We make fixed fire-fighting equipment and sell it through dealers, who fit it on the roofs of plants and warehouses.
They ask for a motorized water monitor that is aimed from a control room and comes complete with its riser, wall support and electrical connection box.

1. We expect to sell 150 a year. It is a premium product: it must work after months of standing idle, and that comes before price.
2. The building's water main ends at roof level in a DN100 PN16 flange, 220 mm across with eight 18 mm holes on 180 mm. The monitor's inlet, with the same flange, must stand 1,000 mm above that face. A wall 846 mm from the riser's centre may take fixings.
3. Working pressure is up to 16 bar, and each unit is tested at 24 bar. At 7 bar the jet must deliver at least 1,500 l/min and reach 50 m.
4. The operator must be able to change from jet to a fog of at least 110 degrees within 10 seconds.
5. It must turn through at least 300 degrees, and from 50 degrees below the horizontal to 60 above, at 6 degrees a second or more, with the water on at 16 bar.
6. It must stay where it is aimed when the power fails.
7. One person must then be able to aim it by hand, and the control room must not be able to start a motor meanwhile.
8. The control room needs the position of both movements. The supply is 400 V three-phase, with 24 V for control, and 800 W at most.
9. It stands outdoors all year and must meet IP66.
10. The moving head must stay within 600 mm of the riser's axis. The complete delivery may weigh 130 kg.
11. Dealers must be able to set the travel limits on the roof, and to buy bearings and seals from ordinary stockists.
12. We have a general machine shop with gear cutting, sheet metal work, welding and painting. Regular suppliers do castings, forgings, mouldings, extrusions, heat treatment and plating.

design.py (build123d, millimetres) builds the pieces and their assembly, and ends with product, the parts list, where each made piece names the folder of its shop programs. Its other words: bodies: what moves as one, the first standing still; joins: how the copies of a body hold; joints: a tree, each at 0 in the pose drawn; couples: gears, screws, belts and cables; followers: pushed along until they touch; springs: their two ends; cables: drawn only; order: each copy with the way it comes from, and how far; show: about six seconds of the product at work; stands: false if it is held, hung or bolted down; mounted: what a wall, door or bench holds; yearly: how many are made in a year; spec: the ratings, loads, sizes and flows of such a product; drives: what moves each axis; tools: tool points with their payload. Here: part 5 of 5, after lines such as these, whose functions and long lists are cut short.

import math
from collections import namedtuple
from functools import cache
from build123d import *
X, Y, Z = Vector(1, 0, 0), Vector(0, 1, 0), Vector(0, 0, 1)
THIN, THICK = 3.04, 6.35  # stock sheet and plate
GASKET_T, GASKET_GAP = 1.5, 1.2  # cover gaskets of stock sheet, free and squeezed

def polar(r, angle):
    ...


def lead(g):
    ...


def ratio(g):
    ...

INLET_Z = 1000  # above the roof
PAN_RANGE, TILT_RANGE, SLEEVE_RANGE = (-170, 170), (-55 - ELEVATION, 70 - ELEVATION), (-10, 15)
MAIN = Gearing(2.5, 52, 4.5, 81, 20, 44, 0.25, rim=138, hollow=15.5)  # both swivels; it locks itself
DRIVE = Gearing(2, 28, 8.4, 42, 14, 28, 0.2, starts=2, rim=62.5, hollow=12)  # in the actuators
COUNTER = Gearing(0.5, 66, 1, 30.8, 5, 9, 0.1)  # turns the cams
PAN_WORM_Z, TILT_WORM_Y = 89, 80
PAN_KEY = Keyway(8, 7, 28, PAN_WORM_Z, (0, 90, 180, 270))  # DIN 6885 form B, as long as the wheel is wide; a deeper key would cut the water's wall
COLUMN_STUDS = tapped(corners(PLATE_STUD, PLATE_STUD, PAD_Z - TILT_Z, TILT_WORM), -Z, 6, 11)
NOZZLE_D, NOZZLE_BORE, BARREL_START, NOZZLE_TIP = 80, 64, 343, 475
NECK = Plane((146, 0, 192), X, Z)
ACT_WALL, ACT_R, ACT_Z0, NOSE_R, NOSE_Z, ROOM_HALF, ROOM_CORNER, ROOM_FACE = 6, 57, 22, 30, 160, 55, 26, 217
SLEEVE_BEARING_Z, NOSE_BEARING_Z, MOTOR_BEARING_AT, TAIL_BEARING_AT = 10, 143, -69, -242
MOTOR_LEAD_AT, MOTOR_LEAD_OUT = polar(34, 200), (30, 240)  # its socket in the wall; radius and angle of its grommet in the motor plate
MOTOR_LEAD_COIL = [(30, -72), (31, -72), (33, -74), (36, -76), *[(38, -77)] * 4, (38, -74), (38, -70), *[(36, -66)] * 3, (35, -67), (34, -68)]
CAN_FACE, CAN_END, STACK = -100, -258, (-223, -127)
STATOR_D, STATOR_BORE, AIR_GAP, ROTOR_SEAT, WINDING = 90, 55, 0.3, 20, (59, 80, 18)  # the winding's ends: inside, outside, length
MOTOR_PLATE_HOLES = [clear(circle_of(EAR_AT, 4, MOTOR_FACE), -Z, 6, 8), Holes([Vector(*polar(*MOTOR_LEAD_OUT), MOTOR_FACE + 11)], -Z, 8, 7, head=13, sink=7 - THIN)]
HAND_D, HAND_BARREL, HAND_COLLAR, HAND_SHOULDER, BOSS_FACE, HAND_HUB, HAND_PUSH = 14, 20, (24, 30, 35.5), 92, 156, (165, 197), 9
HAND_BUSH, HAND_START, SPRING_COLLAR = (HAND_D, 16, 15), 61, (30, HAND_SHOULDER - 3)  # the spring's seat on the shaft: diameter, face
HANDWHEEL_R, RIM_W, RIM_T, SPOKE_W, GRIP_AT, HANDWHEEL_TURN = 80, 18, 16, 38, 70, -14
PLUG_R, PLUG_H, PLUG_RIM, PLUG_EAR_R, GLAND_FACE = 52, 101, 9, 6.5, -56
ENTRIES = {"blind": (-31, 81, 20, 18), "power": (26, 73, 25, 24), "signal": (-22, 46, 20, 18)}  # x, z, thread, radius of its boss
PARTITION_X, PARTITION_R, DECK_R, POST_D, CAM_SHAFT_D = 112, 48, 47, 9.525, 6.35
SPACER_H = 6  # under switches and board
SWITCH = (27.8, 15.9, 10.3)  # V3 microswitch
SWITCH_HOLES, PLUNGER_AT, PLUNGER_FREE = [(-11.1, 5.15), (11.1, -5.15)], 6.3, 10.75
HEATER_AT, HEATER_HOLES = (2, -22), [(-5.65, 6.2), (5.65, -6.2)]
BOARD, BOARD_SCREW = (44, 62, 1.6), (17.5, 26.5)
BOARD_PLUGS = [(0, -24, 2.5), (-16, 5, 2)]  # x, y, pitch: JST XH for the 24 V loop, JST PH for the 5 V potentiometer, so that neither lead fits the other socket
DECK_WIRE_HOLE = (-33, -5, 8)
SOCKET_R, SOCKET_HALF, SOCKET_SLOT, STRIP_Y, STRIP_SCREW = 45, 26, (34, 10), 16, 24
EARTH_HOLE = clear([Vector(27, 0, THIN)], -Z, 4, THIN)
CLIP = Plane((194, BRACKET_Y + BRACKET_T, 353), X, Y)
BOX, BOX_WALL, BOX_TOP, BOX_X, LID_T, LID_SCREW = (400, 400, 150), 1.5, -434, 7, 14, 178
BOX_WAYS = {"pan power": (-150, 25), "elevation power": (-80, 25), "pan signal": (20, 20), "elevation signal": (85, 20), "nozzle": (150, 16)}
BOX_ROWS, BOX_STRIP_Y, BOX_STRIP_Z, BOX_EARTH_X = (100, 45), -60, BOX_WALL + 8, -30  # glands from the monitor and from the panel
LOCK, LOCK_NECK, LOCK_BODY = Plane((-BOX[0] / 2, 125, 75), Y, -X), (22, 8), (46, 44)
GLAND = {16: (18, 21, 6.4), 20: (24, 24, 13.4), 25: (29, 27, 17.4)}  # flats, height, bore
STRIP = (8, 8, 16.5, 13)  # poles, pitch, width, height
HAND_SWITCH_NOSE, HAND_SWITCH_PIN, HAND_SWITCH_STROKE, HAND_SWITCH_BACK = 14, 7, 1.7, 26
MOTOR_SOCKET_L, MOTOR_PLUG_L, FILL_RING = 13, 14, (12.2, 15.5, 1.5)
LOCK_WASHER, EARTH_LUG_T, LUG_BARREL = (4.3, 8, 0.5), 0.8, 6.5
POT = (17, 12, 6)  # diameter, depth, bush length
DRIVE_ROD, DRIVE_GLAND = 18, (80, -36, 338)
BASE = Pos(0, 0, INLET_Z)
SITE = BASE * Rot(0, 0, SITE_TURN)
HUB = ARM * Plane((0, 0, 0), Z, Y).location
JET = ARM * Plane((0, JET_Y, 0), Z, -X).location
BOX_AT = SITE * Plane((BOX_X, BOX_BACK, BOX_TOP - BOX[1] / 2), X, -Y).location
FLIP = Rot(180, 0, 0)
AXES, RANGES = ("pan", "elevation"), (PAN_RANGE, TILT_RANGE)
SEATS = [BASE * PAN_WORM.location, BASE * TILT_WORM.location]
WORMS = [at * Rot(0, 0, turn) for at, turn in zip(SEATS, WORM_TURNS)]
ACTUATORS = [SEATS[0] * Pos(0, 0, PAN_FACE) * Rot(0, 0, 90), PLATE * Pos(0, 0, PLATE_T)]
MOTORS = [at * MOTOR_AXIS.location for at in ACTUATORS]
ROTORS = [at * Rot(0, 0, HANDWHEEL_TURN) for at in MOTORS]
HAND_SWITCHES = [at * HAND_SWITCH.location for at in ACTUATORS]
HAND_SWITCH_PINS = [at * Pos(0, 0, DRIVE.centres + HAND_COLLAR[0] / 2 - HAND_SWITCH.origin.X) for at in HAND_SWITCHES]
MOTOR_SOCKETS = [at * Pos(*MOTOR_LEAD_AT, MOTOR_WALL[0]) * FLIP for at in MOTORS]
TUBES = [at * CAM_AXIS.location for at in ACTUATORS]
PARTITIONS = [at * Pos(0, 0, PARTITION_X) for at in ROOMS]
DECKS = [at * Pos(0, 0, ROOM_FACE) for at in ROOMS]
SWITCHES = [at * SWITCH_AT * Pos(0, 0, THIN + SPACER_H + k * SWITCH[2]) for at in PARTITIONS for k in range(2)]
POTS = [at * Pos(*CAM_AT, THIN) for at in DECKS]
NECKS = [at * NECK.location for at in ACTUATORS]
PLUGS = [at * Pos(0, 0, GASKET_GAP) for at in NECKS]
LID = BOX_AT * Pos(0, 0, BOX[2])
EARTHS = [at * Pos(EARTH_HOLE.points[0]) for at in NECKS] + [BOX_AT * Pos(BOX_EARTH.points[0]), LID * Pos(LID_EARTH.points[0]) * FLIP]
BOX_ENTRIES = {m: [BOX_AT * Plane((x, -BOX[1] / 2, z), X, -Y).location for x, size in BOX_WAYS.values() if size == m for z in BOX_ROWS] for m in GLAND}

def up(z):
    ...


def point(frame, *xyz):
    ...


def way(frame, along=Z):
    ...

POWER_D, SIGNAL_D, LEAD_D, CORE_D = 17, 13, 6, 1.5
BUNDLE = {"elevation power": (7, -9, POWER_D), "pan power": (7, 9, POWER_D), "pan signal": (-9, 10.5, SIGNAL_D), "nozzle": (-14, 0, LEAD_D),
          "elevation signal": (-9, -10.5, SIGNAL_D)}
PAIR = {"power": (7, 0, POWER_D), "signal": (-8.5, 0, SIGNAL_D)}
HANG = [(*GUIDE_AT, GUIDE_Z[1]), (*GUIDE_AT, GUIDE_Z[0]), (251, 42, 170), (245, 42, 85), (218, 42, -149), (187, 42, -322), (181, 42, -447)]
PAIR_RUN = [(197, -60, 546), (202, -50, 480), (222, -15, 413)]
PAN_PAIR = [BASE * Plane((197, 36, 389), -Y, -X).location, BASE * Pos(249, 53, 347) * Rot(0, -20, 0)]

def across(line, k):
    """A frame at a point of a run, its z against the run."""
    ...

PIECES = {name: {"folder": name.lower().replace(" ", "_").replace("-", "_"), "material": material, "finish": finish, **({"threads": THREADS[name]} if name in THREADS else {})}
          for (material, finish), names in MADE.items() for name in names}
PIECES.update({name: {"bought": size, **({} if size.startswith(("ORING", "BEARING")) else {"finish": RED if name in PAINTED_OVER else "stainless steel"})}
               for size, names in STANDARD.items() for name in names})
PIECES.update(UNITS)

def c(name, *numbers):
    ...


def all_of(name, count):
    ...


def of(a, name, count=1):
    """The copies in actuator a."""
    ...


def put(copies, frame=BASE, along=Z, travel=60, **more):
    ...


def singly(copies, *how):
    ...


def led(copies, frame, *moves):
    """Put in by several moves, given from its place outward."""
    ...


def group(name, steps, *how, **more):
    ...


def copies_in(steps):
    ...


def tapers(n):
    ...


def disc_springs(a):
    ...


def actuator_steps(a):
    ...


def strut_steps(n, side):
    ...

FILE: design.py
# Screws in tapped holes and the baffle are set with threadlocker, and joint faces that have no ring or gasket with liquid sealant
STAND_STEPS = [
    {"put": c("Riser flange")}, put(c("Riser"), travel=30), put(c("Riser flange", 2), travel=30),
    *group("wall bracket", [
        {"put": c("Channel")}, put(c("Wall plate"), SITE, Y, 20),
        *strut_steps(1, X), put(all_of("Cleat bolt", 2), SITE, X, 85), put(all_of("Cleat spacer", 2), SITE, -X, 75),
        *strut_steps(2, -X), put(all_of("Cleat nut", 2), SITE, -X, 25),
        put(all_of("Wall anchor", 6), SITE, Y, 30), put(all_of("Anchor washer", 6), SITE, -Y, 25), put(all_of("Anchor nut", 6), SITE, -Y, 25)], SITE, -X, 200),
    put(c("U-bolt"), SITE, X, 160), put(c("U-bolt washer", 1, 2), SITE, -X, 50), put(c("U-bolt nut", 1, 2), SITE, -X, 50),
    put(all_of("Box rail", 2), SITE, -Y, 60), put(c("U-bolt", 2, 3), SITE, Y, 160), put(c("Junction box"), SITE, -Y, 60),
    put(all_of("Sealing washer", 4), SITE, -Y, 160), put(c("U-bolt nut", 3, 4, 5, 6), SITE, -Y, 160),
    led(c("Lock switch"), SITE, X * 20, -Y * 160), put(c("Lock switch front"), SITE, -X, 30),
    put(all_of("Box terminal strip", len(BOX_WAYS)), SITE, -Y, 150), put(all_of("Box strip screw", 2 * len(BOX_WAYS)), SITE, -Y, 150),
    *singly(c("Earth lock washer", 3) + c("Earth lug", 3) + c("Box earth screw"), SITE, -Y, 150),
    put([name for m in GLAND for name in all_of(f"Box gland M{m}", len(BOX_ENTRIES[m]))], SITE, -Z, 20),
    led([name for m in GLAND for name in all_of(f"Gland nut M{m}", len(BOX_ENTRIES[m]))], SITE, Z * 15, -Y * 120),
    *group("lid", [{"put": c("Box lid")}, put(c("Name tag"), LID, Z, 10), *singly(c("Earth lock washer", 4) + c("Earth lug", 4) + c("Box earth screw", 2), LID, -Z, 20)], LID, Z, 20),
    put(all_of("Lid screw", 4), SITE, -Y, 30),
    put(c("Flange gasket"), travel=20), put(c("Inlet spigot"), travel=20), *singly(all_of("Flange bolt", 8), BASE, -Z, 75), put(all_of("Flange washer", 8), travel=25),
    put(all_of("Flange nut", 8), travel=25), put(c("Pan stop pin"), travel=25), put(c("Dust ring"), travel=120)]
PAN_STEPS = [
    *group("pan housing", [{"put": c("Pan housing")}, put(c("Lower bush"), travel=80), put(c("Lower thrust washer"), travel=55), put(c("Pan stop pin", 2), BASE, -Z, 25),
                           put(tapers(1), BASE, X, 110), put(c("Grease nipple") + c("Cheek screw"), BASE, -Y, 15),
                           put(all_of("Pan stud", 2), BASE, X, 20)], travel=145),
    *[led(c("Pan key", n + 1), BASE * Rot(0, 0, turn), X * 10, Z * 90) for n, turn in enumerate(PAN_KEY.turns)],
    put(c("Pan wheel"), travel=90), put(c("Retaining ring"), travel=70), put(all_of("Ring set screw", 2), travel=30),
    # The cap's hole stays open until both cones are on: through it an anvil backs the first cone's inner ring, and then the worm's end
    put(c("Worm"), BASE, X, 130, lead=lead(MAIN), at=point(SEATS[0], 0, 0, 0)), put(tapers(2), BASE, X, 90), put(c("Bearing shim"), BASE, X, 80),
    put(c("Bearing circlip"), BASE, X, 80), put(c("Worm cap"), BASE, -X, 15), put(c("Worm key"), WORMS[0], X, 12), put(c("Thrust washer"), travel=55),
    put(c("Pan water ring", 1), travel=20), put(c("Pan water ring", 2), travel=20),
    *group("column", [{"put": c("Column")}, put(c("Shaft bush"), BASE, Y, 95), put(c("Elevation stop pin"), BASE, Y, 105), put(c("Swivel bush", 2), BASE, -Y, 30),
                      put(c("Dust ring", 2), BASE, -Y, 10), put(tapers(3), travel=135), put(all_of("Plate stud", 4), travel=15),
                      *group("pan cover", [{"put": c("Pan cover")}, put(c("Swivel bush"), travel=30)], BASE, -Z, 20),
                      put(all_of("Column screw", 6), BASE, -Z, 40)], travel=60),
    *singly(all_of("Pan cover screw", 4), BASE, Z, 35)]
ARM_STEPS = [
    *group("arm", [{"put": c("Outlet arm")},
                   *group("shaft", [{"put": c("Pivot shaft")}, put(c("Shaft key"), HUB, X, 15), put(c("Shaft key", 2), HUB, -X, 15),
                                    put(c("Shaft ring"), HUB, Z, 90)], HUB, Z, 160),
                   *group("hub cap", [{"put": c("Hub cap")}, put(c("Hub ring"), HUB, Z, 15)], HUB, -Z, 35),
                   put(c("Nut seal"), HUB, -Z, 25), put(c("Dome nut"), HUB, -Z, 25),
                   *group("trunnion", [{"put": c("Trunnion")}, put(c("Arm ring"), HUB, -Z, 20), put(c("Trunnion ring"), HUB, Z, 20)], HUB, Z, 220),
                   put(c("Thrust washer", 2), HUB, Z, 210), put(c("Lifting tab"), HUB, -Z, 40), put(all_of("Tab screw", 2), HUB, -Z, 20)], HUB, -Z, 210),
    led(c("Shaft key", 3), HUB, X * 10, Z * 80), led(c("Shaft key", 4), HUB, -X * 10, Z * 80),
    put(c("Elevation wheel"), HUB, Z, 80), put(c("Wheel washer"), HUB, Z, 45), put(c("Wheel nut"), HUB, Z, 45)]
ELEVATION_STEPS = ARM_STEPS + [
    # As in the pan, an anvil backs both pressings through the hole under the worm, which is plugged afterwards
    put(c("Worm", 2), BASE, Z, 135, lead=lead(MAIN), at=point(SEATS[1], 0, 0, 0)), put(tapers(4), travel=90),
    put(c("Bearing shim", 2), travel=80), put(c("Bearing circlip", 2), travel=80), put(c("Bearing spacer"), travel=80), put(c("Worm plug"), BASE, -Z, 15),
    put(c("Worm key", 2), WORMS[1], X, 12), put(c("Gear cover"), BASE, Y, 15), put(all_of("Gear cover screw", 4), BASE, Y, 20), put(c("Grease nipple", 2), BASE, Y, 15)]
ACTUATOR_STEPS = [
    *group("elevation actuator", actuator_steps(1) + [put(c("Adapter plate"), BASE, -Z, 20), put(c("Actuator screw", 5, 6, 7, 8), BASE, -Z, 35)], travel=55),
    *[led(c("Plate nut", n + 1), BASE, Z * 10, Y * math.copysign(40, p.Y - TILT_WORM_Y)) for n, p in enumerate(COLUMN_STUDS.points)],
    *group("pan actuator", actuator_steps(0) + [put(c("Pan adapter"), BASE, -X, 20), put(all_of("Actuator screw", 4), BASE, -X, 30)], BASE, X, 80),
    led(c("Pan stud nut", 1), BASE, X * 8.5, Z * 12, -Y * 60), led(c("Pan stud nut", 2), BASE, X * 8.5, -Z * 12, -Y * 60),
    *group("cable bracket", [{"put": c("Cable bracket")}, *group("guide", [{"put": c("Cable guide")}, put(all_of("Guide insert", 2), BASE, -X, 10)], BASE, X, 20),
                             put(all_of("Guide screw", 2), BASE, -X, 15), put(c("Cable clip"), BASE, Y, 15), put(c("Clip screw"), BASE, -Y, 15), put(c("Clip nut"), BASE, Y, 15)], BASE, X, 30),
    put(all_of("Bracket bolt", 2), BASE, X, 20)]
NOZZLE_STEPS = [
    *group("nozzle", [
        {"put": c("Nozzle body")}, *group("stem", [{"put": c("Stem")}, put(c("Spider"), JET, -Z, 35), put(c("Stem nut"), JET, -Z, 25)], JET, -Z, 230),
        put(c("Baffle"), JET, Z, 25), put(c("Guide band"), JET, Z, 120), put(c("Sleeve ring"), JET, Z, 55), put(c("Guide band", 2), JET, Z, 35),
        *group("sleeve", [{"put": c("Pattern sleeve")}, put(c("Bumper"), JET, Z, 80), put(c("Sleeve lug"), JET, X, 20), put(all_of("Lug screw", 2), JET, X, 25)], JET, Z, 130),
        put(c("Nozzle drive") + c("Nozzle drive rod"), JET, X, 50), put(all_of("Nozzle drive screw", 2), JET, X, 60),
        put(c("Rod bolt"), JET, -Y, 50), put(c("Rod nut"), JET, Y, 15), put(c("Outlet ring"), JET, -Z, 20)], JET, Z, 40),
    *singly(all_of("Outlet bolt", 4), JET, Z, 52), *singly(all_of("Outlet washer", 4) + all_of("Outlet nut", 4), JET, -Z, 16),
    {"put": all_of("Pair tie", 4) + all_of("Bundle tie", 4), "in_place": "tied"}]

BODIES = {
    "stand": copies_in(STAND_STEPS) + all_of("Pan key", 4) + c("Pan wheel") + c("Retaining ring") + all_of("Ring set screw", 2) + all_of("Pan water ring", 2),
    "sleeve": c("Pattern sleeve") + c("Bumper") + c("Sleeve lug") + all_of("Lug screw", 2) + c("Nozzle drive rod") + c("Rod bolt") + c("Rod nut")}
JOINTS = [
    {"name": "pan", "type": "hinge", "on": "stand", "moves": "turret", "at": point(BASE, 0, 0, PAN_WORM_Z), "axis": way(BASE), "range": list(PAN_RANGE)},
    {"name": "elevation", "type": "hinge", "on": "turret", "moves": "arm", "at": point(HUB, 0, 0, 0), "axis": way(HUB), "range": list(TILT_RANGE)},
    {"name": "pattern", "type": "slide", "on": "arm", "moves": "sleeve", "at": point(JET, 0, 0, 420), "axis": way(JET), "range": list(SLEEVE_RANGE)}]
# A motor's 1.95 N m at 880 rpm, through 14 : 1 at 68 % and 52 : 1 at 35 %, gives 338 N m; the peak is where the clutch slips.
# At 16 bar the jet's reaction is 2850 N. With friction of 0.12, the pan then needs 285 N m: 114 for the jet beside its axis, 134 for bushes and washer,
# 37 for the O-rings; it breaks away, at 0.18, with 352. The elevation needs 85 N m
TORQUES = ({"rated": 330, "peak": 435}, {"rated": 200, "peak": 300})
COUPLES, FOLLOWERS, SPRINGS, DRIVES = [], [], [], []
JOINS = [[*c("Riser"), flange, "weld"] for flange in all_of("Riser flange", 2)] + [[*c("Channel"), *c("Wall plate"), "weld"]]
JOINS += [[*c("Strut", n), *c(end, n), "weld"] for n in (1, 2) for end in ("Cleat", "Strut plate")]
JOINS += [[first, second, "press"] for first, second in (
    ("Lower bush-1", "Pan housing-1"), ("Swivel bush-1", "Pan cover-1"), ("Swivel bush-2", "Column-1"), ("Shaft bush-1", "Column-1"), ("Trunnion-1", "Outlet arm-1"),
    ("Pan stop pin-1", "Inlet spigot-1"), ("Pan stop pin-2", "Pan housing-1"), ("Elevation stop pin-1", "Column-1"), ("Bumper-1", "Pattern sleeve-1"))]
JOINS += [[name, "Cable guide-1", "press"] for name in all_of("Guide insert", 2)]  # melted in by their knurl
JOINS += [["Name tag-1", "Box lid-1", "glue"]]


def hinge(name, frame, z, on="turret", **more):
    return {"name": name, "type": "hinge", "on": on, "moves": name, "at": point(frame, 0, 0, z), "axis": way(frame), **more}


def sprung(name, copy, cam, frame, stroke, toward):
    """A bought switch's plunger: it slides along the frame's z, and its spring keeps it against the cam."""
    BODIES[name] = [copy]
    JOINTS.append(hinge(name, frame, 0, type="slide", range=[0, stroke]))
    FOLLOWERS.append({"joint": name, "between": [copy, cam], "toward": toward})


def one_each(a, *names):
    return [copy for name in names for copy in of(a, name)]


for a, axis in enumerate(AXES):
    cones = of(a, "Taper bearing cone", 2)
    BODIES[f"{axis} worm"] = cones + one_each(a, "Worm", "Worm key", "Drive sleeve", "Sleeve bearing inner", "Nose bearing inner", "Core plug",
                                              "Drive wheel", "Clutch key", "Pressure ring", "Clutch nut") + disc_springs(a)
    BODIES[f"{axis} rotor"] = one_each(a, "Motor shaft", "Motor rotor", "Motor worm", "Worm pin", "Worm bearing inner", "Tail bearing inner")
    BODIES[f"{axis} cams"] = [name for kind, count in (("Cam shaft", 1), ("Counter wheel", 1), ("Counter set screw", 1), ("Limit cam", 2), ("Cam set screw", 2),
                                                       ("Pot coupling", 1), ("Coupling set screw", 2), ("Potentiometer shaft", 1)) for name in of(a, kind, count)]
    BODIES[f"{axis} handwheel"] = one_each(a, "Hand shaft", "Hand shaft ring", "Handwheel key", "Handwheel", "Handwheel washer", "Push cap", "Grip screw")
    BODIES[f"{axis} grip"] = of(a, "Crank grip")
    JOINTS += [hinge(f"{axis} worm", SEATS[a], 0), hinge(f"{axis} rotor", MOTORS[a], MOTOR_BEARING_AT), hinge(f"{axis} cams", TUBES[a], 50),
               hinge(f"{axis} handwheel", MOTORS[a], 120, type="turn-slide", axis=way(MOTORS[a], -Z), range=[0, HAND_PUSH]),
               hinge(f"{axis} grip", ROTORS[a] * Pos(GRIP_AT, 0, 0), HAND_HUB[1] + 30, on=f"{axis} handwheel")]
    COUPLES += [{"follows": f"{axis} worm", "drive": axis, "ratio": ratio(MAIN), "between": of(a, "Worm") + c(f"{axis.capitalize()} wheel")},
                {"follows": f"{axis} rotor", "drive": f"{axis} worm", "ratio": -ratio(DRIVE), "starts": DRIVE.starts, "between": one_each(a, "Motor worm", "Drive wheel")},
                {"follows": f"{axis} cams", "drive": f"{axis} worm", "ratio": -1 / ratio(COUNTER), "between": one_each(a, "Counter wheel", "Drive sleeve")}]
    for k, end in enumerate(("low", "high")):
        tip = SWITCHES[2 * a + k] * Plane((PLUNGER_AT, PLUNGER_FREE, SWITCH[2] / 2), X, -Y).location
        sprung(f"{axis} {end} switch", of(a, "Switch plunger", 2)[k], of(a, "Limit cam", 2)[k], tip, 2.2, -1)
    sprung(f"{axis} interlock", *one_each(a, "Interlock plunger", "Hand shaft"), HAND_SWITCH_PINS[a] * FLIP, HAND_SWITCH_STROKE, 1)
    SPRINGS.append({"copy": of(a, "Return spring")[0], "from": ["turret", point(MOTORS[a], 0, 0, HAND_START)],
                    "to": [f"{axis} handwheel", point(MOTORS[a], 0, 0, SPRING_COLLAR[1])]})
    DRIVES.append({"joint": axis, "by": one_each(a, "Motor stator", "Motor rotor"), **TORQUES[a], "speed": 7.2})
    JOINS += [[*one_each(a, *names), "press"] for names in (
        ("Motor stator", "Motor can"), ("Motor rotor", "Motor shaft"), ("Worm bearing inner", "Motor shaft"), ("Tail bearing inner", "Motor shaft"),
        ("Worm pin", "Motor shaft"), ("Motor seal", "Motor plate"), ("Motor plug", "Motor socket"), ("Sleeve bearing inner", "Drive sleeve"),
        ("Nose bearing inner", "Drive sleeve"), ("Core plug", "Drive sleeve"), ("Shaft seal", "Output flange"))]
    JOINS += [[cone, *of(a, "Worm"), "press"] for cone in cones] + [[bush, *of(a, "Hand flange"), "press"] for bush in of(a, "Hand bush", 2)]
DRIVES.append({"joint": "pattern", "by": c("Nozzle drive") + c("Nozzle drive rod"), "rated": 1500, "peak": 1800, "speed": 4})
ORDER = STAND_STEPS + PAN_STEPS + ELEVATION_STEPS + ACTUATOR_STEPS + NOZZLE_STEPS
BODIES["stand"] += c("Bundle tie", 2, 3)
ON_ARM = copies_in(ARM_STEPS + NOZZLE_STEPS[:-1])
BODIES["arm"] = [name for name in ON_ARM if name not in BODIES["sleeve"]]
BODIES["turret"] = [name for name in copies_in(ORDER) if not any(name in body for body in BODIES.values())]


def run(d, finish, *legs):
    """A cable through legs of (body, frame, points); a point may bring its direction, else it follows its neighbours."""
    stops = [(body, point(frame, *p[:3]), way(frame, p[3]) if len(p) > 3 else None) for body, frame, points in legs for p in points]
    through = []
    for k, (body, at, along) in enumerate(stops):
        here, before, after = Vector(at), Vector(stops[max(k - 1, 0)][1]), Vector(stops[min(k + 1, len(stops) - 1)][1])
        mean = sum((v.normalized() for v in (here - before, after - here) if v.length), Vector()).normalized()
        through.append([body, at, along or [round(v, 4) for v in mean]])
    return {"d": d, "finish": finish, "through": through}


def to_box(name):
    """Down the bundle, which hangs free, round the box in a loop that pays out for the pan, and up through a gland to the far side of its strip."""
    (dx, dy, _), (x, _), z = BUNDLE[name], BOX_WAYS[name], BOX_ROWS[0]
    return [("turret" if k < 4 else "stand", across(HANG, k) if k > 1 else BASE * Pos(*HANG[k]), [(dx, dy, 0, -Z)]) for k in (0, 1, 3, 4, 5, 6)] + [
        ("stand", BOX_AT, [(226 + dx, -20, -50 - dy), (290 + dx, -190, -20 - dy), (390 + dx, -325 - dy, 80), (320 + dx, -340 - dy, 230 + dx),
                           (x + 70, -340 - x / 20, z + 80), (x, -BOX[1] / 2 - 45, z, Y), (x, -BOX[1] / 2 + 15, z, Y), (x, -10, z + 12, Y), (x, 42, z - 40, -Z),
                           (x, BOX_STRIP_Y + STRIP[2] / 2, BOX_STRIP_Z + 9, -Y)])]


def from_panel(name):
    """Up out of the roof, through a gland, to the near side of the same strip."""
    (x, _), z = BOX_WAYS[name], BOX_ROWS[1]
    return run(BUNDLE[name][2], "black rubber", ("stand", BOX_AT, [(x, BOX[1] / 2 - BOX_TOP - INLET_Z, z, Y), (x, -BOX[1] / 2 + 15, z, Y),
                                                                  (x, BOX_STRIP_Y - STRIP[2] / 2, BOX_STRIP_Z + 9, Y)]))


def earth_wire(lug, name):
    """From a lug in the box to the last pole of a power strip."""
    x = BOX_WAYS[name][0] + 3.5 * STRIP[1]
    return run(2.5, "green-yellow plastic", ("stand", lug, [(-LUG_BARREL, 0, 8, Z)]),
               ("stand", BOX_AT, [(x + 8, BOX_STRIP_Y + 15, 50), (x, BOX_STRIP_Y + 4, BOX_STRIP_Z + STRIP[3] - 1, -Z)]))


def lock_lead(name, lane):
    """Two cores, from a 24 V strip to the lock switch and back. The first is clamped in the pole; the second is crimped to the monitor's core,
    which is kept out of that pole, or it would bridge the switch."""
    x, z = BOX_WAYS[name][0] + 2.5 * STRIP[1], BOX_STRIP_Z + 9
    return run(4, "black rubber", ("stand", BOX_AT, [(LOCK.origin.X + BOX_WALL + LOCK_BODY[1], LOCK.origin.Y + 8 * (lane - 1), LOCK.origin.Z, X),
                                                     (-110, 108 + 6 * lane, 50), (x - 25, 100 + 6 * lane, 30), (x, 70, 22, -Y), (x, -20, z, -Y),
                                                     (x, BOX_STRIP_Y + STRIP[2] / 2, z, -Y)]))


def from_plug(a, kind):
    """From its terminal strip out through the gland."""
    x, z, _, _ = ENTRIES[kind]
    side, top = (1 if kind == "power" else -1), THIN + STRIP[3] - GASKET_GAP
    return ("turret", PLUGS[a], [(2.5 * STRIP[1] * side, STRIP_Y * side, top, Z), (x, GLAND_FACE + 11, z, -Y), (x, GLAND_FACE - GLAND[ENTRIES[kind][2]][1], z, -Y)])


def down_pair(kind):
    return [("turret", across(PAIR_RUN, k), [(*PAIR[kind][:2], 0, -Z)]) for k in range(3)]

def inside(a):
    """The wiring of an actuator, from its parts up through the socket plate to the terminal strips."""
    def core(finish, side, pole, *points, d=CORE_D):
        x, z = NECK.origin.X + STRIP[1] * (pole - 3.5), NECK.origin.Z
        slot = NECK.origin.X + 0.45 * STRIP[1] * (pole - 3.5)
        way_up = [(slot, side * 1.4, z + dz, Z) for dz in (-8, THIN + 1.5)]
        return run(d, finish, ("turret", ACTUATORS[a], [*points, *way_up, (x, side * (STRIP_Y - STRIP[2] / 2), z + THIN + 4, Y * side)]))

    def local(frame, *xyz):
        return tuple((ACTUATORS[a].inverse() * frame * Pos(*xyz)).position)

    hole, socket = MOTOR_PLATE_HOLES[1].points[0], local(MOTOR_SOCKETS[a], 0, 0, -MOTOR_SOCKET_L)
    pins = [local(MOTOR_SOCKETS[a], 0, side * 3.5, -MOTOR_SOCKET_L) for side in (-1, 1)]
    tabs = [local(HAND_SWITCHES[a], side * 4, 0, HAND_SWITCH_BACK) for side in (-1, 1)]
    coil = [(*polar(r, MOTOR_LEAD_OUT[1] + 25 + 45 * k), z) for k, (r, z) in enumerate(MOTOR_LEAD_COIL)]
    wires = [run(4, "black rubber", ("turret", MOTORS[a], [(hole.X, hole.Y, STACK[1] + WINDING[2], Z), (*(hole - Z * 2.5), Z), *coil]),
                 ("turret", MOTOR_SOCKETS[a], [(-2, -5.6, 9)])),
             core("black rubber", 1, 2, (*socket, Y), (98, -12, 78), (103, 4, 125, Z), (125, 3, 165), d=4),
             core("red plastic", -1, 0, (*pins[0], Y), (96, -18, 82), (103, -6, 125, Z), (122, -4, 165)),
             run(CORE_D, "red plastic", ("turret", ACTUATORS[a], [(*pins[1], Y), (100, 5, 64), (*tabs[0], -X)]))]
    barrel = EARTH_HOLE.points[0].X - LUG_BARREL
    wires.append(run(2.5, "green-yellow plastic", ("turret", NECKS[a], [(barrel, 0, THIN + 8, Z), (barrel + 3, 4, THIN + 22), (3.5 * STRIP[1], STRIP_Y - 4, THIN + STRIP[3] - 1, -Z)])))
    for k in range(2):
        at = SWITCHES[2 * a + k]
        wires += [core("white plastic", -1, 1 + k, (*local(at, SWITCH[0] / 2 + 7, -1.5, SWITCH[2] / 2), Z), (130 + 8 * k, -7, 150 + 3 * k)),
                  run(CORE_D, "red plastic", ("turret", ACTUATORS[a], [(*tabs[1], X), (104, 22, 105), (PARTITION_X, 5 + 2 * k, 126, X), (124 + 10 * k, 16, 108),
                                                                       (*local(at, -9, -SWITCH[1] / 2 - 7, SWITCH[2] / 2), -Y)]))]
    for k, side in enumerate((-1, 1)):
        wires.append(core("orange plastic", -1, 3 + k, (*local(PARTITIONS[a], HEATER_AT[0] + 13 * side, HEATER_AT[1], THIN + 4.2), X), (PARTITION_X + 32, 2 + 10 * side, 70), (156 + 5 * k, 3 * side, 115)))
    board, ((loop_x, loop_y, loop_pitch), (pot_x, pot_y, pot_pitch)) = DECKS[a] * up(-SPACER_H) * FLIP, BOARD_PLUGS
    for k, finish in zip((-1, 0, 1), ("red plastic", "black plastic", "grey plastic")):
        _, y, z = local(DECKS[a], DECK_WIRE_HOLE[0] + 1.3 * k, DECK_WIRE_HOLE[1], 0)
        wires += [core(finish, -1, 6 + k, (*local(board, loop_x + loop_pitch * k, loop_y, BOARD[2] + 6), -X), (172 + 2 * k, 2.5 * k, 128)),
                  run(1.1, finish, ("turret", ACTUATORS[a], [(*local(board, pot_x, pot_y + pot_pitch * k, BOARD[2] + 6), -X), (190 - 1.5 * k, -23, 80 - 2 * k, -Y), (204, y, z, X),
                                                             (ROOM_FACE + THIN + 2, y, z, X), (*local(POTS[a], 3 * k, -POT[0] / 2 - 3, POT[1] - 3), Z + X * 0.3)]))]
    return wires


# Rails, all from the remote panel, whose emergency stop drops the contactors and the 24 V drive supply:
#   400 V three-phase, 2 x 0.85 A (3 A starting), a 1 A motor breaker and reversing contactors for each axis -> box -> green 4 x 2.5 mm2, armoured
#     -> power strip, 4 of its 8 poles -> earth screw, and motor socket and plug -> stator
#   24 V, fused 1 A -> box, where the coils' core passes through the lock switch -> blue 8 x 1 mm2 -> signal strip: 1 pole -> winding thermostat -> interlock switch -> both travel switches -> 2 poles -> the contactors' coils;
#     2 poles for the heater; 3 for the transmitter board and its 4 to 20 mA signal. The panel reports a handwheel held in, or a hot motor,
#     when both returns are dead, and the lock when those of both axes are. It stops a motor whose signal stands still, as its clutch is slipping
#   5 V, 1 mA, from the board -> potentiometer
#   24 V, 3 A, fused 4 A, reversed by a relay -> box -> lock switch -> black 2 x 1 mm2 -> nozzle drive
GREEN, BLUE = "#1fa05a plastic", "#2f7fd0 plastic"
CABLES = [
    run(POWER_D, GREEN, from_plug(1, "power"), *down_pair("power"), *to_box("elevation power")),
    run(SIGNAL_D, BLUE, from_plug(1, "signal"), *down_pair("signal"), *to_box("elevation signal")),
    run(POWER_D, GREEN, from_plug(0, "power"), ("turret", BASE, [(290, 88, 235, -X), (200, 70, 225), (149, 22, 300), (152, 20, 352)]),
        *[("turret", at, [(*PAIR["power"][:2], 0, -Z)]) for at in PAN_PAIR], *to_box("pan power")),
    run(SIGNAL_D, BLUE, from_plug(0, "signal"), ("turret", BASE, [(272, 80, 205, -X), (180, 66, 208), (131, 38, 280), (130, 36, 345)]),
        *[("turret", at, [(*PAIR["signal"][:2], 0, -Z)]) for at in PAN_PAIR], *to_box("pan signal")),
    run(LEAD_D, "black rubber", ("arm", JET, [(*DRIVE_GLAND[:2], DRIVE_GLAND[2] - 69, -Z), (*DRIVE_GLAND[:2], DRIVE_GLAND[2] - 90, -Z), (66, -38, 195), (53, -46, 140)]),
        ("turret", BASE, [(-54, 10, 355), (-44, 80, 358), (-42, 138, 358, Y), (-36, 168, 325), (-22, 172, 262), (16, 174, 238), (54, 170, 285),
                          (105, 158, 358), (160, 104, 367)]),  # slack for the elevation
        ("turret", BASE * CLIP.location, [(-7, -11, 5, X), (7, -11, 5, X)]),
        *to_box("nozzle")),
    *[from_panel(name) for name in BOX_WAYS], earth_wire(EARTHS[2], "pan power"), earth_wire(EARTHS[2], "elevation power"), earth_wire(EARTHS[3], "elevation power"),
    *[lock_lead(name, lane) for lane, name in enumerate(("pan signal", "elevation signal", "nozzle"))],
    *inside(0), *inside(1)]

product = {
    "name": "Motorized fire water monitor",
    "yearly": 150,
    "pieces": PIECES,
    "bodies": BODIES,
    "joins": JOINS,
    "joints": JOINTS,
    "couples": COUPLES,
    "followers": FOLLOWERS,
    "springs": SPRINGS,
    "drives": DRIVES,
    "tools": [{"on": "Baffle-1", "at": point(JET, 0, 0, NOZZLE_TIP), "payload_kg": 2}],  # the water in arm and nozzle; the jet's reaction is under "loads"
    "cables": CABLES,
    "order": ORDER,
    "show": [{"move": {"pan": -35, "elevation": 30, "pattern": 15}, "seconds": 2}, {"move": {"pan": 35, "elevation": 10}, "seconds": 2},
             {"move": {"pan": 10, "elevation": -35, "pattern": -10}, "seconds": 1.5}, {"move": {"pan": 0, "elevation": 0, "pattern": 0}, "seconds": 1.5}],
    "stands": False,
    "mounted": c("Wall plate") + all_of("Strut plate", 2) + all_of("Wall anchor", 6),
    "spec": {
        "grams": 103000,
        "volts": 400, "watts": 800, "ip": 66, "hot": dict.fromkeys(all_of("Heater resistor", 2), 55),
        "mates": [["Inlet spigot-1", "PCD 180"], ["Riser flange-1", "PCD 180"]],
        "flows": [{"of": "water", "bar": 16, "in": [0, 0, 10], "out": point(JET, 0, 38, NOZZLE_TIP + 7), "bore": 4}],
        "loads": [{"on": "Nozzle body-1", "newtons": 2850, "way": way(JET, -Z), "at": point(JET, 0, 0, NOZZLE_TIP)}, {"in": "Column-1", "bar": 16}],
    },
}
